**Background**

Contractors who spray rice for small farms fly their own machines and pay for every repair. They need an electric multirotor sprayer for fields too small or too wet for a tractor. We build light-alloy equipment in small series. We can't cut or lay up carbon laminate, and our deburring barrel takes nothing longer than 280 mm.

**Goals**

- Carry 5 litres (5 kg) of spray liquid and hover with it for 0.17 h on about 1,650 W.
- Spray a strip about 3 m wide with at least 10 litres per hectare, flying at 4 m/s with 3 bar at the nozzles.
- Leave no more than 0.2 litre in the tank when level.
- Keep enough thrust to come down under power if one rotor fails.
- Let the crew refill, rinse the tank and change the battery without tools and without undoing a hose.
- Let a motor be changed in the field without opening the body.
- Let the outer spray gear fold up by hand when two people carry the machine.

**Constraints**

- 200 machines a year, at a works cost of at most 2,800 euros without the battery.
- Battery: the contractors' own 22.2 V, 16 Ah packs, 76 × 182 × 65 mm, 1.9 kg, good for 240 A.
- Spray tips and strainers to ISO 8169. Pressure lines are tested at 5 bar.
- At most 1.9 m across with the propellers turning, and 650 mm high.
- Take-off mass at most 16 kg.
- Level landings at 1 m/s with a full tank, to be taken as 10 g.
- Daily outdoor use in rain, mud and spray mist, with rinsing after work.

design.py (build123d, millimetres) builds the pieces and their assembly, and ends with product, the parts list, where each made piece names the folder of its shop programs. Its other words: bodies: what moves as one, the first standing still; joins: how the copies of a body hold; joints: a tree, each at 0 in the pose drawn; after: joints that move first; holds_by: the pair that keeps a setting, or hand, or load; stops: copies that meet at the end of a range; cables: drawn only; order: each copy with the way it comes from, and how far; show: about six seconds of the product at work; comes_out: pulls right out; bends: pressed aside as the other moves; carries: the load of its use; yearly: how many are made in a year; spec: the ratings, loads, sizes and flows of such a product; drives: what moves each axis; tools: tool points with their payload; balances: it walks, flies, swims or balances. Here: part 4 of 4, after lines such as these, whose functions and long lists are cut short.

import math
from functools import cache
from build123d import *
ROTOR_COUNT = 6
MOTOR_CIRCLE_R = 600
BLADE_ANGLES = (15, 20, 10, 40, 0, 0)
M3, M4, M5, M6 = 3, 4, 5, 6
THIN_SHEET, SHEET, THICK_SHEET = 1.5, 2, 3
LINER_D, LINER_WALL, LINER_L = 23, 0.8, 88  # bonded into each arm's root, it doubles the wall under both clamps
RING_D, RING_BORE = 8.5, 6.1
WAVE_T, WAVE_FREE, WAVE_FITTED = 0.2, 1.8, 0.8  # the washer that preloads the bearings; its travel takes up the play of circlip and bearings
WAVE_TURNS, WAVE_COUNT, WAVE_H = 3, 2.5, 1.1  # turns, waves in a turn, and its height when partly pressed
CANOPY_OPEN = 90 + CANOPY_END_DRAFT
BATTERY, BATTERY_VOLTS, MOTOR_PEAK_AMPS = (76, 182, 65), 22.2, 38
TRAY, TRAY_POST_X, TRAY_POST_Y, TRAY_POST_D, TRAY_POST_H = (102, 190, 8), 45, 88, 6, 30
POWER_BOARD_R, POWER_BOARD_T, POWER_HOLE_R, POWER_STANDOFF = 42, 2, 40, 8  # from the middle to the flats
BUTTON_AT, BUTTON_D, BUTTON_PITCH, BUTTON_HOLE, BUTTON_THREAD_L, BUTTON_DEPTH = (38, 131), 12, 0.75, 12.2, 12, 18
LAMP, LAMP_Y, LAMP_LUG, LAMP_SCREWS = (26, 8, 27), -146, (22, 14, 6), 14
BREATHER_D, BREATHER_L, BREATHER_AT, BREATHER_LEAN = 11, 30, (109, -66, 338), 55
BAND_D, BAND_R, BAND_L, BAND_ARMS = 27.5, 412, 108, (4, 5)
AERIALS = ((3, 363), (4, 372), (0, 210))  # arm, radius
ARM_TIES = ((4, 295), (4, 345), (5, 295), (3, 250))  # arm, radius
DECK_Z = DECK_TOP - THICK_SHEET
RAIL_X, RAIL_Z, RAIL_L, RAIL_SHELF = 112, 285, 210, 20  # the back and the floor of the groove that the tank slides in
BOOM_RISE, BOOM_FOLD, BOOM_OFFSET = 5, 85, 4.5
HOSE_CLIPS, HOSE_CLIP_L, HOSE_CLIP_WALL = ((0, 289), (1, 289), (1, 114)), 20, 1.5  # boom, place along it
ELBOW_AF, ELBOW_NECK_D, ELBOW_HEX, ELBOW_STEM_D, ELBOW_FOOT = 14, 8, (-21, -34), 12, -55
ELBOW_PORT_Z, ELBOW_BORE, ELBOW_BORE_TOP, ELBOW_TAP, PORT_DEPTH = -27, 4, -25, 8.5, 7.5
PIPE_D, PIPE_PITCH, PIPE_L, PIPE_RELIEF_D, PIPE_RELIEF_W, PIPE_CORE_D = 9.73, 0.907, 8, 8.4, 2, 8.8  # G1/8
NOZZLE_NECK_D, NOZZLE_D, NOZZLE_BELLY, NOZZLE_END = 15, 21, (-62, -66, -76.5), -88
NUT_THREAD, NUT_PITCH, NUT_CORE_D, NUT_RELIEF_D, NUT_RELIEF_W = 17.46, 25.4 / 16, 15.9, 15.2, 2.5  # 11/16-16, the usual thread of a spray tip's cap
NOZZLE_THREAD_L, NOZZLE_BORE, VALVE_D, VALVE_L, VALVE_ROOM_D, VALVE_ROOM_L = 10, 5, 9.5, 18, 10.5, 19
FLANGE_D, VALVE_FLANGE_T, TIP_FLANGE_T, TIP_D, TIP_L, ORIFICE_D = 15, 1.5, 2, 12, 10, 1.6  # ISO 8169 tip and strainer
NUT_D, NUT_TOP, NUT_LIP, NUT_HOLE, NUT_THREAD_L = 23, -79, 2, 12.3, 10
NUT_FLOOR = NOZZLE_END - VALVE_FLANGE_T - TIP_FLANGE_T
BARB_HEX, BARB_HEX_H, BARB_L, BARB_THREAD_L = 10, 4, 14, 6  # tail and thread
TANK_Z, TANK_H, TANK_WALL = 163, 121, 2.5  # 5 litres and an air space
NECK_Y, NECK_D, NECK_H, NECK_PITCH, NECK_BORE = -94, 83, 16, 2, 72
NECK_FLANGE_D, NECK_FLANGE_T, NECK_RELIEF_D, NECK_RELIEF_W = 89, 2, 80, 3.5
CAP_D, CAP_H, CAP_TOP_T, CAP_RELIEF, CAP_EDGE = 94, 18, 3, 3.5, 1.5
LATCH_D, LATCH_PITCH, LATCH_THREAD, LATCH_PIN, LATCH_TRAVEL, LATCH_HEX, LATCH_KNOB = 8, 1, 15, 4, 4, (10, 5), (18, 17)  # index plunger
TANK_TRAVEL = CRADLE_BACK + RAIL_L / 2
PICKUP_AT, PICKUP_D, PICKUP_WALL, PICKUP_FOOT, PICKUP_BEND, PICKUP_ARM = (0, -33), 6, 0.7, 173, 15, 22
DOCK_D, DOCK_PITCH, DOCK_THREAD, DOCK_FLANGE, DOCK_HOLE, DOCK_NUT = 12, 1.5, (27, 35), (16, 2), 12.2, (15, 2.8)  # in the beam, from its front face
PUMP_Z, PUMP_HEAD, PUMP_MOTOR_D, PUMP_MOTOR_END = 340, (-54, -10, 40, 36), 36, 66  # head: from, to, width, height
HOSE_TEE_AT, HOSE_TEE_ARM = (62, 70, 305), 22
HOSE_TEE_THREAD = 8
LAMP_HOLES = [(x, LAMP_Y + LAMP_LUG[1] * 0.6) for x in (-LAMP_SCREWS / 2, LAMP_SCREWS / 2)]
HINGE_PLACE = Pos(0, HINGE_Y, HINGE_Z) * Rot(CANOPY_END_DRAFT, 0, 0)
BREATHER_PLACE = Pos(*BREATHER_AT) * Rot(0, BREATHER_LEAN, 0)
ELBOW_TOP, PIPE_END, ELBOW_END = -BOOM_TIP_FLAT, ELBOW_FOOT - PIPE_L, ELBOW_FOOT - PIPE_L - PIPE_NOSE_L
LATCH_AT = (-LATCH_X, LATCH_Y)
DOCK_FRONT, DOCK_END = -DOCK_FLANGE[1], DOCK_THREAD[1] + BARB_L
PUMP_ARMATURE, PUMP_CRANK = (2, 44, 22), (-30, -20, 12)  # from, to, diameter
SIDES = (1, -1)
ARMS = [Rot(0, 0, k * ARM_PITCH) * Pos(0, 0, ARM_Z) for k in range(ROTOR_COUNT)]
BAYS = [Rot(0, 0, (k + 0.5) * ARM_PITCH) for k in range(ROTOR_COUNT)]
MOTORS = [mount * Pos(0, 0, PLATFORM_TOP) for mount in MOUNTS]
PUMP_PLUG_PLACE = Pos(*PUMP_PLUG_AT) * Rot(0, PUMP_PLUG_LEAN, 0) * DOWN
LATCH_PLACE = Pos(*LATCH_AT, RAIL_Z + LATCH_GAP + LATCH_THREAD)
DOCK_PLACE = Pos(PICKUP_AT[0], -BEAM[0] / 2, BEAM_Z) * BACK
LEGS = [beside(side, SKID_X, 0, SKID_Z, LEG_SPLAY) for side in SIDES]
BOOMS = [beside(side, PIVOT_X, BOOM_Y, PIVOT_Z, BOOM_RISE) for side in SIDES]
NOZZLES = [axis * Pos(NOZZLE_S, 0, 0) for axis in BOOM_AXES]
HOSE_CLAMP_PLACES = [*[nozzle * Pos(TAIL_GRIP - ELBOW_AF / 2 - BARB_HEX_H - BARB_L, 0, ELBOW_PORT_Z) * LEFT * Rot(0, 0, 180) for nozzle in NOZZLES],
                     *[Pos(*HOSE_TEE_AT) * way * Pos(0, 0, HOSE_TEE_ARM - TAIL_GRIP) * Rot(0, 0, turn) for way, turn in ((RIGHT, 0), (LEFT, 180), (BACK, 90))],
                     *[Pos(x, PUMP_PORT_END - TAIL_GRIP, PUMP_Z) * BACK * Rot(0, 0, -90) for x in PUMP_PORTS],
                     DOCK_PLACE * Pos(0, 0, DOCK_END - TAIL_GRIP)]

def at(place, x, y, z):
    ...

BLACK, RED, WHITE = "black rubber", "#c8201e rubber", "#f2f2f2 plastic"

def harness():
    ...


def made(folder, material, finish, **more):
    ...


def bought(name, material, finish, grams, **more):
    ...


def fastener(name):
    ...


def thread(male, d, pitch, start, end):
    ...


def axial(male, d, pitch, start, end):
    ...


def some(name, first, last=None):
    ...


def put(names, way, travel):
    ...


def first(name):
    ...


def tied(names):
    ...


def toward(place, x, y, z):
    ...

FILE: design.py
ABOVE, BELOW, AHEAD, BEHIND = (0, 0, 1), (0, 0, -1), (0, -1, 0), (0, 1, 0)
ANODISED, BLACK_PLASTIC = "black anodised", "black plastic"
ALLOY, EXTRUSION, DIE_ALLOY, BRASS = "aluminium 6061-T6", "aluminium 6063-T6", "aluminium A380", "brass C360"
MILD_STEEL, SHAFT_STEEL, WET_STEEL = "mild steel S235", "stainless steel 303", "stainless steel 316"
CANOPY_PLASTIC, TANK_PLASTIC, CAP_PLASTIC = "ASA", "HDPE", "PP"
ACETAL, NYLON_POWDER, FOAM, FKM, LAMINATE = "acetal (POM)", "PA12", "foam", "rubber FKM", "FR4"
MOTOR_KIT = "frameless brushless outrunner motor 4815, 12 slots, 14 poles, 300 KV, 22.2 V, 38 A peak"
PUMP_UNIT = "diaphragm pump with motor, 24 V 25 W, 3.4 A peak, 1 l/min at 3 bar, pressure switch, rubber feet"
AERIAL_UNIT = "2.4 GHz sleeve dipole aerial with coaxial lead"
LATCH_UNIT = "index plunger M8x1, pin 4, travel 4, no rest position"
PROP_UNIT = "propeller 20 x 7 inch, balanced, 4 mm bore and two M3 at 12"
NUMBERS = range(1, ROTOR_COUNT + 1)
BOOM_NAMES = ("right boom", "left boom")


def propeller_name(n):
    return f"Propeller {'CW' if n % 2 else 'CCW'}-{(n + 1) // 2}"


def rotor_body(n):
    return [*[f"{name}-{n}" for name in ("Motor bell", "Rotor magnets", "Flux ring", "Motor shaft", "Spacer ring", "Wave washer", "Circlip", "Propeller adapter", "Propeller cap")],
            propeller_name(n), *some("Bearing inner ring", 2 * n - 1, 2 * n), *some("Propeller screw", 2 * n - 1, 2 * n)]


def hose_clips(n):
    return [f"Hose clip-{i}" for i, (k, _) in enumerate(HOSE_CLIPS, 1) if k == n - 1]


def boom_body(n):
    names = ("Boom knuckle", "Boom tube", "Spigot screw", "Lock screw", "Lock washer", "Boom tip", "Tip screw", "Nozzle screw", "Nozzle elbow", "Hose barb", "Hose clamp",
             "Nozzle seal", "Nozzle body", "Drip valve", "Nozzle tip", "Nozzle nut")
    return [f"{name}-{n}" for name in names] + hose_clips(n)


def tank_body():
    names = ("Tank", "Filler neck", "Tank cap", "Cap gasket", "Cradle", "Latch body", "Latch nut", "Pickup tube", "Pickup bung", "Strainer", "Pickup guide", "Vent bush", "Vent elbow", "Breather", "Breather clip")
    return [*[f"{name}-1" for name in names], *some("Tank insert", 1, 4), *some("Tank screw", 1, 4), *some("Guide screw", 1, 2), *some("Clip screw", 1, 2)]


def canopy_body():
    pairs = ("Mast screw", "Leaf screw", "Leaf nut", "Catch bracket", "Canopy grommet")
    return ["Canopy-1", "Antenna mast-1", "Satellite antenna-1", "Hinge leaf-1", *[copy for name in pairs for copy in some(name, 1, 2)]]


def arm_joins(n):
    return [*[[f"Arm tube-{n}", f"Arm clamp-{n + ROTOR_COUNT * k}", "clamp"] for k in range(4)], [f"Arm tube-{n}", f"Motor mount-{n}", "clamp"],
            [f"Arm liner-{n}", f"Arm tube-{n}", "glue"], [f"Arm bush-{n}", f"Arm liner-{n}", "press"],
            *[[ring_name, f"Motor base-{n}", "press"] for ring_name in some("Bearing outer ring", 2 * n - 1, 2 * n)],
            [f"Stator stack-{n}", f"Motor base-{n}", "glue"], [f"Motor shaft-{n}", f"Motor bell-{n}", "press"], [f"Flux ring-{n}", f"Motor bell-{n}", "glue"],
            [f"Rotor magnets-{n}", f"Flux ring-{n}", "glue"], [f"Arm socket-{n}", "Power board-1", "solder"],
            [f"Speed controller-{n}", "Lower plate-1", "glue"],  # double-sided tape
            [f"Arm plug-{n}", f"Arm socket-{n}", "press"], [f"Motor plug-{n}", f"Motor socket-{n}", "press"]]  # held by their sprung contacts, and pulled by hand


def leg_joins(n):
    return [[f"Leg tube-{n}", f"Leg socket-{n}", "glue"], [f"Leg tube-{n}", f"Skid tee-{n}", "clamp"], [f"Leg tube-{n}", f"Boom collar-{n}", "clamp"],
            [f"Blue cushion-{n}", f"Skid tube-{n}", "glue"], [f"Red cushion-{n}", f"Skid tube-{n}", "glue"],
            *[[plug, f"Skid tube-{n}", "press"] for plug in some("Skid plug", 2 * n - 1, 2 * n)], *[[clip, f"Boom tube-{n}", "glue"] for clip in hose_clips(n)]]


def arm_steps(n):
    """The motor is built aside, then the arm."""
    arm = ARMS[n - 1]
    out, across = toward(arm, 1, 0, 0), toward(arm, 0, 1, 0)
    rotor = [first(f"Motor bell-{n}"), put(f"Motor shaft-{n}", ABOVE, 60), put(f"Flux ring-{n}", BELOW, 45), put(f"Rotor magnets-{n}", BELOW, 45),
             put(f"Wave washer-{n}", BELOW, 50), put(f"Spacer ring-{n}", BELOW, 50)]
    motor = [first(f"Motor base-{n}"),
             put([f"Bearing outer ring-{2 * n - 1}", f"Bearing inner ring-{2 * n - 1}"], ABOVE, 12), put([f"Bearing outer ring-{2 * n}", f"Bearing inner ring-{2 * n}"], BELOW, 12),
             put([f"Stator stack-{n}", f"Stator windings-{n}"], ABOVE, 35), {"group": f"bell {n}", "steps": rotor}, put(f"@bell {n}", ABOVE, 50), put(f"Circlip-{n}", BELOW, 8)]
    steps = [first(f"Arm tube-{n}"), put(f"Arm liner-{n}", -out, LINER_L + 5), put(f"Arm bush-{n}", -out, 10), put(f"Motor socket-{n}", out, 35), put(f"Motor plug-{n}", out, 30)]
    for i, (k, r) in enumerate(AERIALS, 1):
        if k == n - 1:
            steps += [put(f"Aerial clip-{i}", out, MOTOR_CIRCLE_R - r), put([f"Aerial-{i}", f"Aerial tip-{i}"], BELOW, 15)]
    steps += [put(f"{name} lamp-1", out, MOTOR_CIRCLE_R - BAND_R) for name, k in zip(("Green", "Red"), BAND_ARMS) if k == n - 1]
    steps += [put(f"Motor mount-{n}", out, 55), put(f"Mount key screw-{n}", BELOW, 10), put(f"Pinch screw-{n}", across, 20),
              {"group": f"motor {n}", "steps": motor}, put(f"@motor {n}", ABOVE, 20), put(some("Motor screw", 4 * n - 3, 4 * n), BELOW, 30)]
    return [{"group": f"arm {n}", "steps": steps}, put(f"@arm {n}", ABOVE, 40)]


def leg_steps(n):
    leg, boom = LEGS[n - 1], BOOMS[n - 1]
    out, down, across = toward(leg, 1, 0, 0), toward(leg, 0, 0, -1), toward(leg, 0, 1, 0)
    along, up = toward(boom, 1, 0, 0), toward(boom, 0, 0, 1)
    skid = [first(f"Skid tee-{n}"), put(f"Skid tube-{n}", AHEAD, 200), put(f"Skid bolt-{n}", out, 35), put(f"Tee nut-{2 * n}", -out, 10),
            put(f"Blue cushion-{n}", AHEAD, 100), put(f"Red cushion-{n}", BEHIND, 100), put(f"Skid plug-{2 * n - 1}", AHEAD, 20), put(f"Skid plug-{2 * n}", BEHIND, 20)]
    nozzle = [first(f"Nozzle body-{n}"), put(f"Nozzle seal-{n}", up, 15), put(f"Nozzle elbow-{n}", up, 15), put(f"Hose barb-{n}", -along, 10),
              put(f"Drip valve-{n}", -up, 25), put(f"Nozzle tip-{n}", -up, 10), put(f"Nozzle nut-{n}", -up, 20)]
    lance = [first(f"Boom knuckle-{n}"), put(f"Boom tube-{n}", along, 35), put(f"Spigot screw-{n}", up, 18), *[put(clip, along, 300) for clip in hose_clips(n)[::-1]], put(f"Boom tip-{n}", along, 25),
             put(f"Tip screw-{n}", -up, 15), {"group": f"nozzle {n}", "steps": nozzle}, put(f"@nozzle {n}", -up, 20), put(f"Nozzle screw-{n}", up, 30)]
    return [put(f"Leg cheek-{2 * n - 1}", AHEAD, 20), put(f"Leg socket-{n}", down, 80), put(f"Leg cheek-{2 * n}", BEHIND, 20), put(f"Leg tube-{n}", down, 80),
            put(some("Cheek bolt", 4 * n - 3, 4 * n), AHEAD, 45), put(some("Cheek nut", 4 * n - 3, 4 * n), BEHIND, 12),
            put(f"Boom collar-{n}", down, 120), put(f"Collar bolt-{n}", out, 45), put(f"Collar nut-{n}", -out, 15),
            {"group": f"skid {n}", "steps": skid}, put(f"@skid {n}", down, 60), put(f"Leg bolt-{n}", -across, 40), put(f"Leg nut-{n}", across, 10),
            put(f"Tee pinch bolt-{n}", -across, 25), put(f"Tee nut-{2 * n - 1}", across, 10),
            put(f"Boom cheek-{2 * n - 1}", BEHIND, 20), put(f"Pivot screw-{n}", AHEAD, 40), put(f"Pivot washer-{2 * n - 1}", BEHIND, 35),
            {"group": f"boom {n}", "steps": lance}, put(f"@boom {n}", BEHIND, 40), put([f"Pivot washer-{2 * n}", f"Lock washer-{n}", *some("Cheek spacer", 2 * n - 1, 2 * n)], BEHIND, 35),
            put(f"Boom cheek-{2 * n}", BEHIND, 20), put([*some("Quadrant screw", 2 * n - 1, 2 * n), f"Pivot nut-{n}", f"Lock screw-{n}"], BEHIND, 35)]


def assembly_order():
    power = [first("Power board-1"), put(some("Arm socket", 1, 6), ABOVE, 15), *[put(f"Arm plug-{n}", toward(BAYS[n - 1], 1, 0, 0), 12) for n in NUMBERS]]
    lid = [first("Upper plate-1"), put(["Middle grommet-1", *some("Port grommet", 1, 6)], ABOVE, 8),
           put([*some("Tray post", 1, 4), *some("Canopy post", 1, 2), *some("Standoff", 5, 8), "Hinge foot-1"], ABOVE, 10), put(some("Hinge screw", 1, 2), ABOVE, 12),
           put([*some("Foot screw", 1, 6), *some("Standoff screw", 5, 8), *some("Hinge nut", 1, 2)], BELOW, 12),
           put("Arming button-1", ABOVE, 25), put("Button nut-1", BELOW, 25), put("Status lamp-1", BELOW, 10), put(some("Lamp screw", 1, 2), ABOVE, 10)]
    pickup = [first("Pickup tube-1"), put("Pickup bung-1", BELOW, 120), put("Strainer-1", BELOW, 20)]
    breather = [first("Breather clip-1"), put("Breather-1", toward(BREATHER_PLACE, 0, 0, -1), BREATHER_L)]
    tank = [first("Tank-1"), put(some("Tank insert", 1, 4), ABOVE, 12), put(["Filler neck-1", "Vent bush-1"], ABOVE, 10), put("Vent elbow-1", ABOVE, 12),
            {"group": "pickup", "steps": pickup}, put("@pickup", ABOVE, 130), {"put": ["Cradle-1"], "path": [[0, 0, 4], [0, 40, 0], [0, 0, 25]]}, put(some("Tank screw", 1, 4), ABOVE, 15),
            {"group": "breather", "steps": breather}, put("@breather", ABOVE, 10), put("Pickup guide-1", ABOVE, 25), put([*some("Guide screw", 1, 2), *some("Clip screw", 1, 2)], ABOVE, 12),
            put("Cap gasket-1", ABOVE, 10), put("Tank cap-1", ABOVE, 25)]
    dock = [first("Tank dock-1"), put("Dock seal-1", AHEAD, 12)]
    beam = [first("Cross beam-1"), put(some("Hanger sleeve", 1, 6), ABOVE, 30), put(some("Cheek sleeve", 1, 4), AHEAD, 35), {"group": "dock", "steps": dock}, put("@dock", AHEAD, 55), put("Dock nut-1", BEHIND, 25)]
    latch = [{"put": ["Latch body-1", "Latch pin-1"]}, put("Latch nut-1", BELOW, 15)]
    gear = [first("Deck-1"), put(some("Deck post", 1, 4), ABOVE, 10), put(some("Deck screw", 1, 4), BELOW, 15), {"group": "beam", "steps": beam}, put("@beam", BELOW, 10),
            put(some("Beam bolt", 1, 2), BELOW, 40), put(some("Beam nut", 1, 2), ABOVE, 10), put(some("Rail hanger", 1, 2), BELOW, 10), put(some("Hanger screw", 1, 4), ABOVE, 40),
            put(some("Rail", 1, 2), BELOW, 25), put(some("Rail screw", 1, 2), (-1, 0, 0), 15), put(some("Rail screw", 3, 4), (1, 0, 0), 15),
            put(["Pump-1", "Pump rotor-1"], ABOVE, 60), put(some("Pump screw", 1, 4), ABOVE, 15), put(some("Pump nut", 1, 4), BELOW, 10),
            put("Hose tee-1", BELOW, 10), put("Tee screw-1", ABOVE, 10), *leg_steps(1), *leg_steps(2),
            *[put(f"Hose clamp-{i}", toward(place, 0, 0, 1), 12) for i, place in enumerate(HOSE_CLAMP_PLACES, 1)],  # each comes with its hose, and is then pinched shut
            {"group": "tank", "steps": tank}, put("@tank", AHEAD, 300), {"group": "latch", "steps": latch}, put("@latch", ABOVE, 15)]
    brackets = [[first(f"Catch bracket-{n}"), put(f"Canopy grommet-{n}", ABOVE, 5)] for n in (1, 2)]
    rearward = toward(HINGE_PLACE, 0, 1, 0)
    canopy = [first("Canopy-1"), put("Antenna mast-1", ABOVE, 10), put(some("Mast screw", 1, 2), BELOW, 10), put("Satellite antenna-1", ABOVE, 10),
              put("Hinge leaf-1", rearward, 10), put(some("Leaf screw", 1, 2), -rearward, 15), put(some("Leaf nut", 1, 2), rearward, 10),
              *[step for n, side in enumerate(SIDES, 1) for step in ({"group": f"catch {n}", "steps": brackets[n - 1]}, put(f"@catch {n}", (-side, 0, 0), 10))]]
    return [
        first("Lower plate-1"), put([*some("Standoff", 1, 4), *some("Arm clamp", 1, 12)], ABOVE, 10), put([*some("Standoff screw", 1, 4), *some("Root key screw", 1, 6)], BELOW, 15),
        {"group": "power", "steps": power}, put("@power", ABOVE, 30), put(some("Board screw", 1, 4), ABOVE, 10), put(some("Speed controller", 1, 6), ABOVE, 30),
        *[step for n in NUMBERS for step in arm_steps(n)], put([*some("Arm clamp", 13, 24), *some("Hub spacer", 1, 4)], ABOVE, 40),
        {"group": "lid", "steps": lid}, put("@lid", ABOVE, 40), put(some("Clamp bolt", 1, 24), ABOVE, 50), put(some("Clamp nut", 1, 24), BELOW, 10), tied(some("Arm tie", 1, len(ARM_TIES))),
        {"group": "gear", "steps": gear}, put("@gear", BELOW, 60), put(some("Gear bolt", 1, 4), ABOVE, 55),
        put(["Pump board-1", "Receiver-1", "Main socket-1", *some("Damping pad", 1, 4)], ABOVE, 40), put(["Board hood-1", "Flight controller-1"], ABOVE, 30), put(some("Hood screw", 1, 4), ABOVE, 25),
        tied(["Socket tie-1"]), put("Pump socket-1", AHEAD, 30), put("Pump plug-1", toward(PUMP_PLUG_PLACE, 0, 0, 1), 12),
        put("Battery tray-1", ABOVE, 10), put([*some("Tray screw", 1, 4), "Battery pad-1"], ABOVE, 12), put("Battery-1", ABOVE, 10), tied(some("Battery strap", 1, 2)),
        put("Main plug-1", AHEAD, 15), put("Plug grip-1", ABOVE, 20),
        {"group": "canopy", "steps": canopy}, put("@canopy", ABOVE, 110), put("Hinge pin-1", (-1, 0, 0), 50), put("Pin nut-1", (1, 0, 0), 10),
        put(some("Propeller adapter", 1, 6), ABOVE, 25), put([propeller_name(n) for n in NUMBERS], ABOVE, 25), put(some("Propeller cap", 1, 6), ABOVE, 10), put(some("Propeller screw", 1, 12), ABOVE, 28),
    ]


def spin(turns, pump=0):
    """All six rotors, neighbours against each other."""
    return {**{f"rotor {n}": (-1) ** n * 360 * turns for n in NUMBERS}, "pump": 360 * pump}


BLADES_ASIDE = ({"rotor 1": 90 - BLADE_ANGLES[0]}, {"rotor 4": 90 - BLADE_ANGLES[3]})
SERVICE = {**{name: BOOM_FOLD for name in BOOM_NAMES}, "canopy": CANOPY_OPEN, "tank": 0.8 * TANK_TRAVEL}
NOZZLE_INLET = at(NOZZLES[0], -ELBOW_AF / 2 - BARB_HEX_H - BARB_L + 1, 0, ELBOW_PORT_Z)
TIP_INLET, NOZZLE_OUTLET = at(NOZZLES[0], 0, 0, NUT_FLOOR + 1), at(NOZZLES[0], 0, 0, NUT_FLOOR - TIP_L + 0.1)
SUCTION = {"of": "water", "bar": 0.3, "in": [*PICKUP_AT, PICKUP_FOOT + 2], "out": at(DOCK_PLACE, 0, 0, DOCK_END - 1), "bore": 3}

product = {
    "name": "Six-rotor crop sprayer, 5 litres",
    "yearly": 200,
    "pieces": {
        "Lower plate": made("lower_plate", ALLOY, ANODISED),
        "Upper plate": made("upper_plate", ALLOY, ANODISED),
        "Arm clamp": made("arm_clamp", DIE_ALLOY, "black paint"),
        "Hub spacer": made("hub_spacer", ALLOY, ANODISED),
        "Arm tube": made("arm_tube", ALLOY, ANODISED),
        "Arm liner": made("arm_liner", ALLOY, ANODISED),
        "Motor mount": made("motor_mount", ALLOY, ANODISED),
        "Motor base": made("motor_base", ALLOY, ANODISED),
        "Motor bell": made("motor_bell", ALLOY, ANODISED),
        "Flux ring": made("flux_ring", MILD_STEEL, "nickel"),
        "Motor shaft": made("motor_shaft", SHAFT_STEEL, "stainless steel"),
        "Spacer ring": made("spacer_ring", SHAFT_STEEL, "stainless steel"),
        "Propeller adapter": made("propeller_adapter", ALLOY, "aluminium"),
        "Propeller cap": made("propeller_cap", ALLOY, ANODISED),
        "Aerial clip": made("aerial_clip", NYLON_POWDER, BLACK_PLASTIC),
        "Breather clip": made("breather_clip", NYLON_POWDER, BLACK_PLASTIC),
        "Power board": made("power_board", LAMINATE, "green"),
        "Pump board": made("pump_board", LAMINATE, "green"),
        "Board hood": made("board_hood", NYLON_POWDER, BLACK_PLASTIC),
        "Plug grip": made("plug_grip", NYLON_POWDER, BLACK_PLASTIC),
        "Damping pad": made("damping_pad", FOAM, "dark grey foam"),
        "Battery tray": made("battery_tray", ALLOY, ANODISED),
        "Battery pad": made("battery_pad", FOAM, "dark grey foam"),
        "Canopy": made("canopy", CANOPY_PLASTIC, "#f4f6fa plastic"),
        "Canopy post": made("canopy_post", ALLOY, ANODISED),
        "Catch bracket": made("catch_bracket", NYLON_POWDER, "white plastic"),
        "Hinge leaf": made("hinge_leaf", NYLON_POWDER, BLACK_PLASTIC),
        "Hinge foot": made("hinge_foot", NYLON_POWDER, BLACK_PLASTIC),
        "Antenna mast": made("antenna_mast", ALLOY, ANODISED),
        "Deck post": made("deck_post", ALLOY, ANODISED),
        "Deck": made("deck", ALLOY, ANODISED),
        "Cross beam": made("cross_beam", ALLOY, ANODISED),
        "Hanger sleeve": made("hanger_sleeve", ALLOY, ANODISED),
        "Cheek sleeve": made("cheek_sleeve", ALLOY, ANODISED),
        "Rail hanger": made("rail_hanger", EXTRUSION, ANODISED),
        "Rail": made("rail", EXTRUSION, ANODISED),
        "Leg cheek": made("leg_cheek", ALLOY, ANODISED),
        "Leg socket": made("leg_socket", ALLOY, ANODISED),
        "Leg tube": made("leg_tube", ALLOY, ANODISED),
        "Skid tee": made("skid_tee", NYLON_POWDER, BLACK_PLASTIC),
        "Skid tube": made("skid_tube", ALLOY, ANODISED),
        "Blue cushion": made("cushion", FOAM, "#1f56c4 foam"),
        "Red cushion": made("cushion", FOAM, "#d8283c foam"),
        "Boom collar": made("boom_collar", EXTRUSION, ANODISED),
        "Boom cheek": made("boom_cheek", ALLOY, ANODISED),
        "Boom knuckle": made("boom_knuckle", ALLOY, ANODISED),
        "Boom tube": made("boom_tube", ALLOY, ANODISED),
        "Hose clip": made("hose_clip", NYLON_POWDER, BLACK_PLASTIC),
        "Boom tip": made("boom_tip", ALLOY, ANODISED),
        "Nozzle elbow": made("nozzle_elbow", BRASS, "brass", threads=[axial(True, PIPE_D, PIPE_PITCH, ELBOW_FOOT - PIPE_RELIEF_W, PIPE_END)]),
        "Nozzle body": made("nozzle_body", ACETAL, BLACK_PLASTIC, threads=[axial(False, PIPE_D, PIPE_PITCH, ELBOW_FOOT, ELBOW_FOOT - NOZZLE_THREAD_L),
                                                                                  axial(True, NUT_THREAD, NUT_PITCH, NOZZLE_BELLY[2] - NUT_RELIEF_W, NOZZLE_END)]),
        "Nozzle nut": made("nozzle_nut", ACETAL, BLACK_PLASTIC, threads=[axial(False, NUT_THREAD, NUT_PITCH, NUT_TOP, NUT_TOP - NUT_THREAD_L)]),
        "Tank": made("tank", TANK_PLASTIC, "#eceadb plastic"),
        "Filler neck": made("filler_neck", TANK_PLASTIC, "#eceadb plastic", threads=[axial(True, NECK_D, NECK_PITCH, NECK_FLANGE_T + NECK_RELIEF_W, NECK_H)]),
        "Tank cap": made("tank_cap", CAP_PLASTIC, "#d81e2c plastic", threads=[axial(False, NECK_D, NECK_PITCH, -CAP_H, -CAP_TOP_T - CAP_RELIEF)]),
        "Cap gasket": made("cap_gasket", FOAM, "white foam"),
        "Cradle": made("cradle", ALLOY, ANODISED, threads=[thread(False, LATCH_D, LATCH_PITCH, [*LATCH_AT, 0], [*LATCH_AT, THICK_SHEET])]),
        "Pickup tube": made("pickup_tube", WET_STEEL, "stainless steel"),
        "Pickup guide": made("pickup_guide", NYLON_POWDER, BLACK_PLASTIC),
        "Tank dock": made("tank_dock", ACETAL, BLACK_PLASTIC, threads=[axial(True, DOCK_D, DOCK_PITCH, *DOCK_THREAD)]),
        "Propeller CW": bought(f"clockwise {PROP_UNIT}", "carbon fibre and epoxy", "#2c2e30 plastic", 45),
        "Propeller CCW": bought(f"anticlockwise {PROP_UNIT}", "carbon fibre and epoxy", "#2c2e30 plastic", 45),
        "Stator stack": bought(MOTOR_KIT, "laminated silicon steel", "steel", 96),
        "Stator windings": bought(MOTOR_KIT, "copper, varnished", "copper", 44),
        "Rotor magnets": bought(MOTOR_KIT, "neodymium magnets", "nickel", 33),
        "Bearing outer ring": {"bought": "BEARING 696"},
        "Bearing inner ring": {"bought": "BEARING 696"},
        "Wave washer": bought(f"wave spring washer {RING_BORE} x {RING_D} x {WAVE_T}, {WAVE_TURNS} turns crest to crest, free height {WAVE_FREE}, for 6 mm shaft, 15 N", "spring steel",
                              "blackened spring steel", 0.12, flexible=True),
        "Circlip": bought("shaft circlip DIN 471 6 x 0.7, groove 5.7 x 0.8", "spring steel", "blackened spring steel", 0.14, flexible=True),
        "Speed controller": bought("brushless speed controller, sensorless, 6S, 40 A, 60 A peak, potted IP67", "aluminium and epoxy", ANODISED, 36),
        "Arm socket": bought("XT60PW board socket, 60 A", "nylon and gold-plated brass", "#e8b818 plastic", 4),
        "Arm plug": bought("XT60 cable plug, 60 A", "nylon and gold-plated brass", "#e8b818 plastic", 4),
        "Motor socket": bought("MT60 three-pole cable socket, 60 A", "nylon and gold-plated brass", "#e8b818 plastic", 3),
        "Motor plug": bought("MT60 three-pole cable plug, 60 A", "nylon and gold-plated brass", "#e8b818 plastic", 3),
        "Battery": bought("lithium polymer pack 6S 22.2 V 16 Ah 15C, with protection, thermistor and balance lead", "pouch cells", "#30343a plastic", 1900),
        "Battery strap": bought("hook-and-loop strap 20 x 400", "webbing", "black fabric", 7, flexible=True),
        "Main socket": bought("QS8 anti-spark connector, aircraft half, 110 A, 300 A peak", "nylon and gold-plated brass", "#d9a0a8 plastic", 16),
        "Main plug": bought("QS8 anti-spark connector, battery half, 110 A, 300 A peak", "nylon and gold-plated brass", "#d9a0a8 plastic", 16),
        "Socket tie": bought("cable tie 7.6 x 200, nylon, 540 N", "pa66", BLACK_PLASTIC, 1.5, flexible=True),
        "Arm tie": bought("cable tie 3.6 x 140, nylon, 180 N", "pa66", BLACK_PLASTIC, 0.6, flexible=True),
        "Pump socket": bought("EC5 cable socket", "nylon and gold-plated brass", "#2044d0 plastic", 7),
        "Pump plug": bought("EC5 cable plug", "nylon and gold-plated brass", "#2044d0 plastic", 7),
        "Flight controller": bought("flight controller with gyroscopes, accelerometers and barometer, 8 outputs gated by a failsafe co-processor, 5 V 2 W", "aluminium case", "aluminium", 55),
        "Receiver": bought("2.4 GHz radio receiver with telemetry, three aerial sockets, 5 V 0.5 W", "ABS case", BLACK_PLASTIC, 14),
        "Satellite antenna": bought("satellite receiver and compass puck 50 mm with two locating pegs, 5 V 0.5 W", "ABS case", "white plastic", 24),
        "Status lamp": bought("status LED module with two M3 brass inserts, 5 V 1 W", "PC case", "#e4e8ee plastic", 10, threads=[thread(False, M3, 0.5, [x, y - LAMP_Y, 0], [x, y - LAMP_Y, -LAMP_LUG[2]]) for x, y in LAMP_HOLES]),
        "Arming button": bought("sealed push switch 12 mm with leads, momentary, 2 A, IP65", "stainless steel 304", "blackened steel", 6, threads=[axial(True, BUTTON_D, BUTTON_PITCH, 0, -BUTTON_THREAD_L)]),
        "Button nut": bought("switch nut M12 x 0.75, 14 across flats", "brass", "nickel", 0.9, threads=[axial(False, BUTTON_D, BUTTON_PITCH, 0, 2)]),
        "Green lamp": bought("LED sleeve for 25 mm tube, green, 12 to 26 V 1.5 W", "PC", "#3ed05a plastic", 12),
        "Red lamp": bought("LED sleeve for 25 mm tube, red, 12 to 26 V 1.5 W", "PC", "#e8403c plastic", 12),
        "Aerial": bought(AERIAL_UNIT, "sleeved coaxial cable", BLACK_PLASTIC, 2),
        "Aerial tip": bought(AERIAL_UNIT, "PTFE", "white plastic", 0.6),
        "Pump": bought(PUMP_UNIT, "nylon, FKM and steel", BLACK_PLASTIC, 170),
        "Pump rotor": bought(PUMP_UNIT, "steel and copper", "steel", 70),

        "Hose tee": bought("barbed hose tee 6 mm with mounting boss", "acetal", BLACK_PLASTIC, 4, threads=[axial(False, M3, 0.5, DECK_Z - HOSE_TEE_AT[2], DECK_Z - HOSE_TEE_AT[2] - HOSE_TEE_THREAD)]),
        "Hose barb": bought("hose barb fitting M6, hose 6 mm, straight, brass, with captive seal", "brass", "brass", 5, threads=[axial(True, M6, 1, 0, -BARB_THREAD_L)]),
        "Hose clamp": bought("one-ear hose clamp, 7.8 to 9.5 mm, 5 wide", "stainless steel 304", "stainless steel", 0.8),
        "Nozzle seal": bought("rubber washer 5 x 8.5 x 1.5", FKM, BLACK, 0.1),
        "Vent elbow": bought("push-in elbow with a 5 mm spigot, hose 3 mm", "acetal", BLACK_PLASTIC, 1),
        "Vent bush": bought("rubber tank bush for an 8 mm hole and a 5 mm spigot", FKM, BLACK, 0.7, flexible=True),
        "Breather": bought("in-line tank breather, open both ways through a water-repellent PTFE filter, 1 l/min at 20 mbar, hose 3 mm", "PA6", "white plastic", 2),
        "Drip valve": bought("anti-drip check valve with 50-mesh strainer and gasket, 15 mm flange, opens at 0.7 bar", "PP and stainless steel", BLACK_PLASTIC, 2),
        "Nozzle tip": bought("hollow-cone spray tip, ISO 8169, 80 degrees, 0.45 l/min at 3 bar", "acetal and ceramic", BLACK_PLASTIC, 1.7),
        "Strainer": bought("suction strainer 15 mm, 50 mesh, for 6 mm tube", "PP and stainless mesh", "white plastic", 3),
        "Pickup bung": bought("rubber tank bush for an 18 mm hole and a 6 mm tube", FKM, BLACK, 3, flexible=True),
        "Canopy grommet": bought("rubber grommet for an 8 mm hole, 8 x 5, 1.5 mm panel", "rubber", BLACK, 0.5, flexible=True),
        "Port grommet": bought("rubber grommet for a 16 mm hole, 16 x 12, 1.5 mm panel", "rubber", BLACK, 1.2, flexible=True),
        "Middle grommet": bought("rubber grommet for a 50 mm hole, 50 x 44, 1.5 mm panel", "rubber", BLACK, 5.3, flexible=True),
        "Arm bush": bought("ribbed open end bush for round tube 23 x 0.8, bore 18", "LDPE", BLACK_PLASTIC, 1),
        "Tank insert": {"bought": "INSERT M4x10"},
        "Latch body": bought(LATCH_UNIT, "zinc steel", "blackened steel", 6, threads=[axial(True, LATCH_D, LATCH_PITCH, -1, -LATCH_THREAD)]),
        "Latch pin": bought(LATCH_UNIT, "steel pin, blackened, with a pa6 knob", "black", 6),
        "Dock seal": {"bought": "ORING 6x1.5", "material": FKM},
        "Dock nut": bought("thin panel nut M12x1.5, hexagon 15, 2.8 thick, brass", "brass", "nickel", 2.27, threads=[axial(False, DOCK_D, DOCK_PITCH, 0, DOCK_NUT[1])]),
        "Skid plug": bought("ribbed end plug for round tube 16 x 2", "LDPE", BLACK_PLASTIC, 1.2),
        "Standoff": bought("hexagon standoff M3 x 8, female-female, 5.5 across flats, brass", "brass", "brass", 1.41, threads=[axial(False, M3, 0.5, end, POWER_STANDOFF / 2) for end in (0, POWER_STANDOFF)]),
        "Tray post": bought("aluminium round spacer M3 x 30, threaded, outside 6", "aluminium", "plain aluminium", 1.82, threads=[axial(False, M3, 0.5, 0, TRAY_POST_H)]),
        "Cheek spacer": bought("aluminium round spacer M4 x 20, plain, outside 8", "aluminium", ANODISED, 1.93),
        "Lock screw": bought("knurled thumb screw DIN 464 M5 x 25, with collar, head 20 x 11.5, class 5.8, black zinc-nickel", "steel 5.8", "blackened steel", 17.3, threads=[axial(True, M5, 0.8, 0, -25)]),
        "Pivot screw": bought("shoulder screw 5 x 24, M4, stainless", "stainless steel 303", "blackened steel", 6, threads=[axial(True, M4, 0.7, 0, -8)]),
        "Pivot washer": {"bought": "NYLON M5", "finish": BLACK_PLASTIC},
        "Lock washer": {"bought": "NYLON M5", "finish": BLACK_PLASTIC},
        # Screws in tapped metal are set with medium threadlocker, thumb screws excepted; through bolts have lock nuts
        **{name: fastener(size) for size, names in {
            "ISO4762 M3x12": ["Pinch screw", "Spigot screw"], "ISO4762 M3x18": ["Tee pinch bolt"], "ISO4762 M3x45": ["Clamp bolt", "Hinge pin"],
            "ISO4762 M4x30": ["Quadrant screw"], "ISO4762 M4x35": ["Hanger screw", "Collar bolt"], "ISO4762 M4x40": ["Cheek bolt"], "ISO4762 M4x50": ["Gear bolt"],
            "ISO7380 M3x5": ["Standoff screw", "Board screw", "Mast screw"], "ISO7380 M3x6": ["Lamp screw", "Mount key screw", "Clip screw"], "ISO7380 M3x8": ["Foot screw", "Tray screw"],
            "ISO7380 M3x10": ["Root key screw", "Motor screw", "Tee screw", "Guide screw"], "ISO7380 M3x12": ["Pump screw", "Tip screw", "Hinge screw", "Leaf screw"], "ISO7380 M3x20": ["Hood screw"],
            "ISO7380 M3x22": ["Propeller screw"], "ISO7380 M3x30": ["Skid bolt"], "ISO7380 M4x10": ["Tank screw", "Rail screw", "Deck screw"], "ISO7380 M4x25": ["Nozzle screw"],
            "ISO7380 M4x35": ["Leg bolt", "Beam bolt"], "ISO4035 M8x1": ["Latch nut"],
            "ISO10511 M3": ["Clamp nut", "Tee nut", "Pump nut", "Hinge nut", "Leaf nut", "Pin nut"], "ISO10511 M4": ["Cheek nut", "Collar nut", "Pivot nut", "Leg nut", "Beam nut"]}.items() for name in names},
    },
    "bodies": {"frame": ["Lower plate-1"], **{f"rotor {n}": rotor_body(n) for n in NUMBERS}, **{name: boom_body(n) for n, name in enumerate(BOOM_NAMES, 1)}, "pump shaft": ["Pump rotor-1"],
               "tank": tank_body(), "tank latch": ["Latch pin-1"], "canopy": canopy_body()},
    "joins": [
        *[join for n in NUMBERS for join in arm_joins(n)], *leg_joins(1), *leg_joins(2),
        *[[f"{name} lamp-1", f"Arm tube-{k + 1}", "glue"] for name, k in zip(("Green", "Red"), BAND_ARMS)],
        *[join for i, (k, _) in enumerate(AERIALS, 1) for join in ([f"Aerial clip-{i}", f"Arm tube-{k + 1}", "glue"], [f"Aerial-{i}", f"Aerial clip-{i}", "glue"])],
        *[[f"Arm tie-{i}", f"Arm tube-{k + 1}", "tie"] for i, (k, _) in enumerate(ARM_TIES, 1)],
        *[[pad, other, "glue"] for pad in some("Damping pad", 1, 4) for other in ("Upper plate-1", "Flight controller-1")],  # self-adhesive foam
        *[[band_name, "Battery-1", "tie"] for band_name in some("Battery strap", 1, 2)],  # hook and loop, opened for each change
        *[[insert, "Tank-1", "press"] for insert in some("Tank insert", 1, 4)],
        *[[bracket, "Canopy-1", "glue"] for bracket in some("Catch bracket", 1, 2)], ["Plug grip-1", "Main plug-1", "glue"],
        ["Main plug-1", "Main socket-1", "press"], ["Pump plug-1", "Pump socket-1", "press"],  # held by their sprung contacts, and pulled by hand
        *[[name, "Upper plate-1", "glue"] for name in ("Receiver-1", "Main socket-1")], ["Battery pad-1", "Battery tray-1", "glue"], ["Satellite antenna-1", "Antenna mast-1", "glue"],  # double-sided tape
        ["Socket tie-1", "Main socket-1", "tie"], ["Breather-1", "Breather clip-1", "glue"],
        ["Filler neck-1", "Tank-1", "weld"], ["Strainer-1", "Pickup tube-1", "press"], ["Pickup bung-1", "Pickup tube-1", "press"], ["Vent bush-1", "Vent elbow-1", "press"],
        ["Vent bush-1", "Tank-1", "press"],
    ],
    "joints": [
        *[{"name": f"rotor {n}", "type": "hinge", "on": "frame", "moves": f"rotor {n}", "at": MOTORS[n - 1].position, "axis": ABOVE} for n in NUMBERS],
        *[{"name": name, "type": "hinge", "on": "frame", "moves": name, "at": BOOMS[k].position, "axis": [0, -SIDES[k], 0], "range": [0, BOOM_FOLD], "after": BLADES_ASIDE[k],
           "holds_by": [f"Lock screw-{k + 1}", f"Boom cheek-{2 * k + 2}"]} for k, name in enumerate(BOOM_NAMES)],
        {"name": "pump", "type": "hinge", "on": "frame", "moves": "pump shaft", "at": [PUMP_ARMATURE[0], 0, PUMP_Z], "axis": [1, 0, 0]},
        {"name": "tank", "type": "slide", "on": "frame", "moves": "tank", "at": [0, 0, RAIL_Z], "axis": AHEAD, "range": [0, TANK_TRAVEL], "comes_out": True,
         "after": {"tank latch": LATCH_TRAVEL}, "holds_by": ["Latch pin-1", "Rail-2"]},
        {"name": "tank latch", "type": "slide", "on": "tank", "moves": "tank latch", "at": LATCH_PLACE.position, "axis": ABOVE, "range": [0, LATCH_TRAVEL]},
        {"name": "canopy", "type": "hinge", "on": "frame", "moves": "canopy", "at": HINGE_PLACE.position, "axis": [-1, 0, 0], "range": [0, CANOPY_OPEN], "holds_by": ["Canopy grommet-1", "Canopy post-1"]},
    ],
    "stops": [*[{"joint": name, "at": end, "between": [f"Lock screw-{k + 1}", f"Boom cheek-{2 * k + 2}"]} for k, name in enumerate(BOOM_NAMES) for end in (0, BOOM_FOLD)],
              {"joint": "tank", "at": 0, "between": ["Cradle-1", "Rail-1"]},
              {"joint": "canopy", "at": 0, "between": ["Canopy grommet-1", "Canopy post-1"]}, {"joint": "canopy", "at": CANOPY_OPEN, "between": ["Hinge leaf-1", "Hinge foot-1"]}],
    "bends": [*[[f"Canopy grommet-{n}", f"Canopy post-{n}"] for n in (1, 2)], ["Dock seal-1", "Pickup tube-1"]],
    "drives": [*[{"joint": f"rotor {n}", "by": [f"Stator stack-{n}", f"Rotor magnets-{n}"], "rated": 0.7, "peak": 1.2, "speed": 32400} for n in NUMBERS],
               {"joint": "pump", "by": ["Pump-1", "Pump rotor-1"], "rated": 0.05, "peak": 0.15, "speed": 18000}],
    "tools": [{"on": "Tank-1", "at": [0, 0, TANK_Z + TANK_H / 2], "payload_kg": 5}],
    "balances": True,
    "carries": [{"on": ["Tank-1"], "newtons": 50}],
    # Rails:
    #   22.2 V, 75 A in hover and 230 A for seconds: battery, 8 AWG leads, anti-spark connector (the hard isolator), power board.
    #     The drives rely on the pack's protection and each controller's current limit; the lead to the pump board has a 10 A fuse on the power board, and an XT30 (15 A) at each end.
    #     On the pump board it feeds the pump behind a 5 A fuse, and both arm lamps behind one of 0.5 A.
    #   5 V, 2 A: step-down converter on the pump board, behind its own 1 A fuse, so that a short at the pump or a lamp leaves it on; it feeds the buzzer and the flight controller,
    #     and through that the receiver, antenna and status lamp.
    # Each motor (38 A peak): its 40 A speed controller, by three 16 AWG leads and an MT60 in the arm; the controller by an XT60 and 14 AWG from the power board, and a pulse lead from the flight controller.
    #   They commutate from back-EMF, so there are no encoders and no brakes.
    # Pump (1.1 A, 3.4 A peak): a 60 V MOSFET with shunt and freewheel diode on the pump board, ramped up and held to the peak by a pulse interpreter; a 10 A JST VH header, then the blue EC5 connector.
    # Sensors: gyroscopes and barometer in the flight controller; satellite receiver and compass by the lead through the mast; battery voltage from the pump board's divider.
    # Stop: the arming button and the radio's motor cut go to the flight controller's co-processor, which ends the pulses to all six speed controllers and to the pump, even if the main processor hangs.
    # Signal and lamp leads have two to six cores and end in keyed plugs; each is drawn as one cable, without its plug
    "cables": harness(),
    "order": assembly_order(),
    "show": [
        {"move": {**BLADES_ASIDE[0], **BLADES_ASIDE[1], "tank latch": LATCH_TRAVEL}, "seconds": 0.4},
        {"move": SERVICE, "seconds": 1},
        {"move": {name: 0 for name in SERVICE}, "seconds": 1},
        {"move": {"tank latch": 0}, "seconds": 0.2},
        {"light": True, "move": spin(2), "seconds": 1.2},
        {"move": spin(9, 6), "seconds": 2.6, "steady": True},
    ],
    "spec": {"grams": 8100, "size": [None, None, 566], "volts": BATTERY_VOLTS, "watts": 1650, "run_hours": 0.17,
             "flows": [SUCTION, *[{"of": "water", "bar": 3, "in": start, "out": end, "bore": bore}
                                  for start, end, bore in ((NOZZLE_INLET, NOZZLE_OUTLET, 1), (NOZZLE_INLET, TIP_INLET, 2.5), (TIP_INLET, NOZZLE_OUTLET, 1))]],
             "loads": [{"on": "Motor mount-1", "newtons": 42, "way": ABOVE, "at": MOTORS[0].position},
                       {"in": "Nozzle body-1", "bar": 5}, {"in": "Tank-1", "bar": 0.1}, {"in": "Tank cap-1", "bar": 0.1}]},  # the tank is vented, and bears only the slosh
}
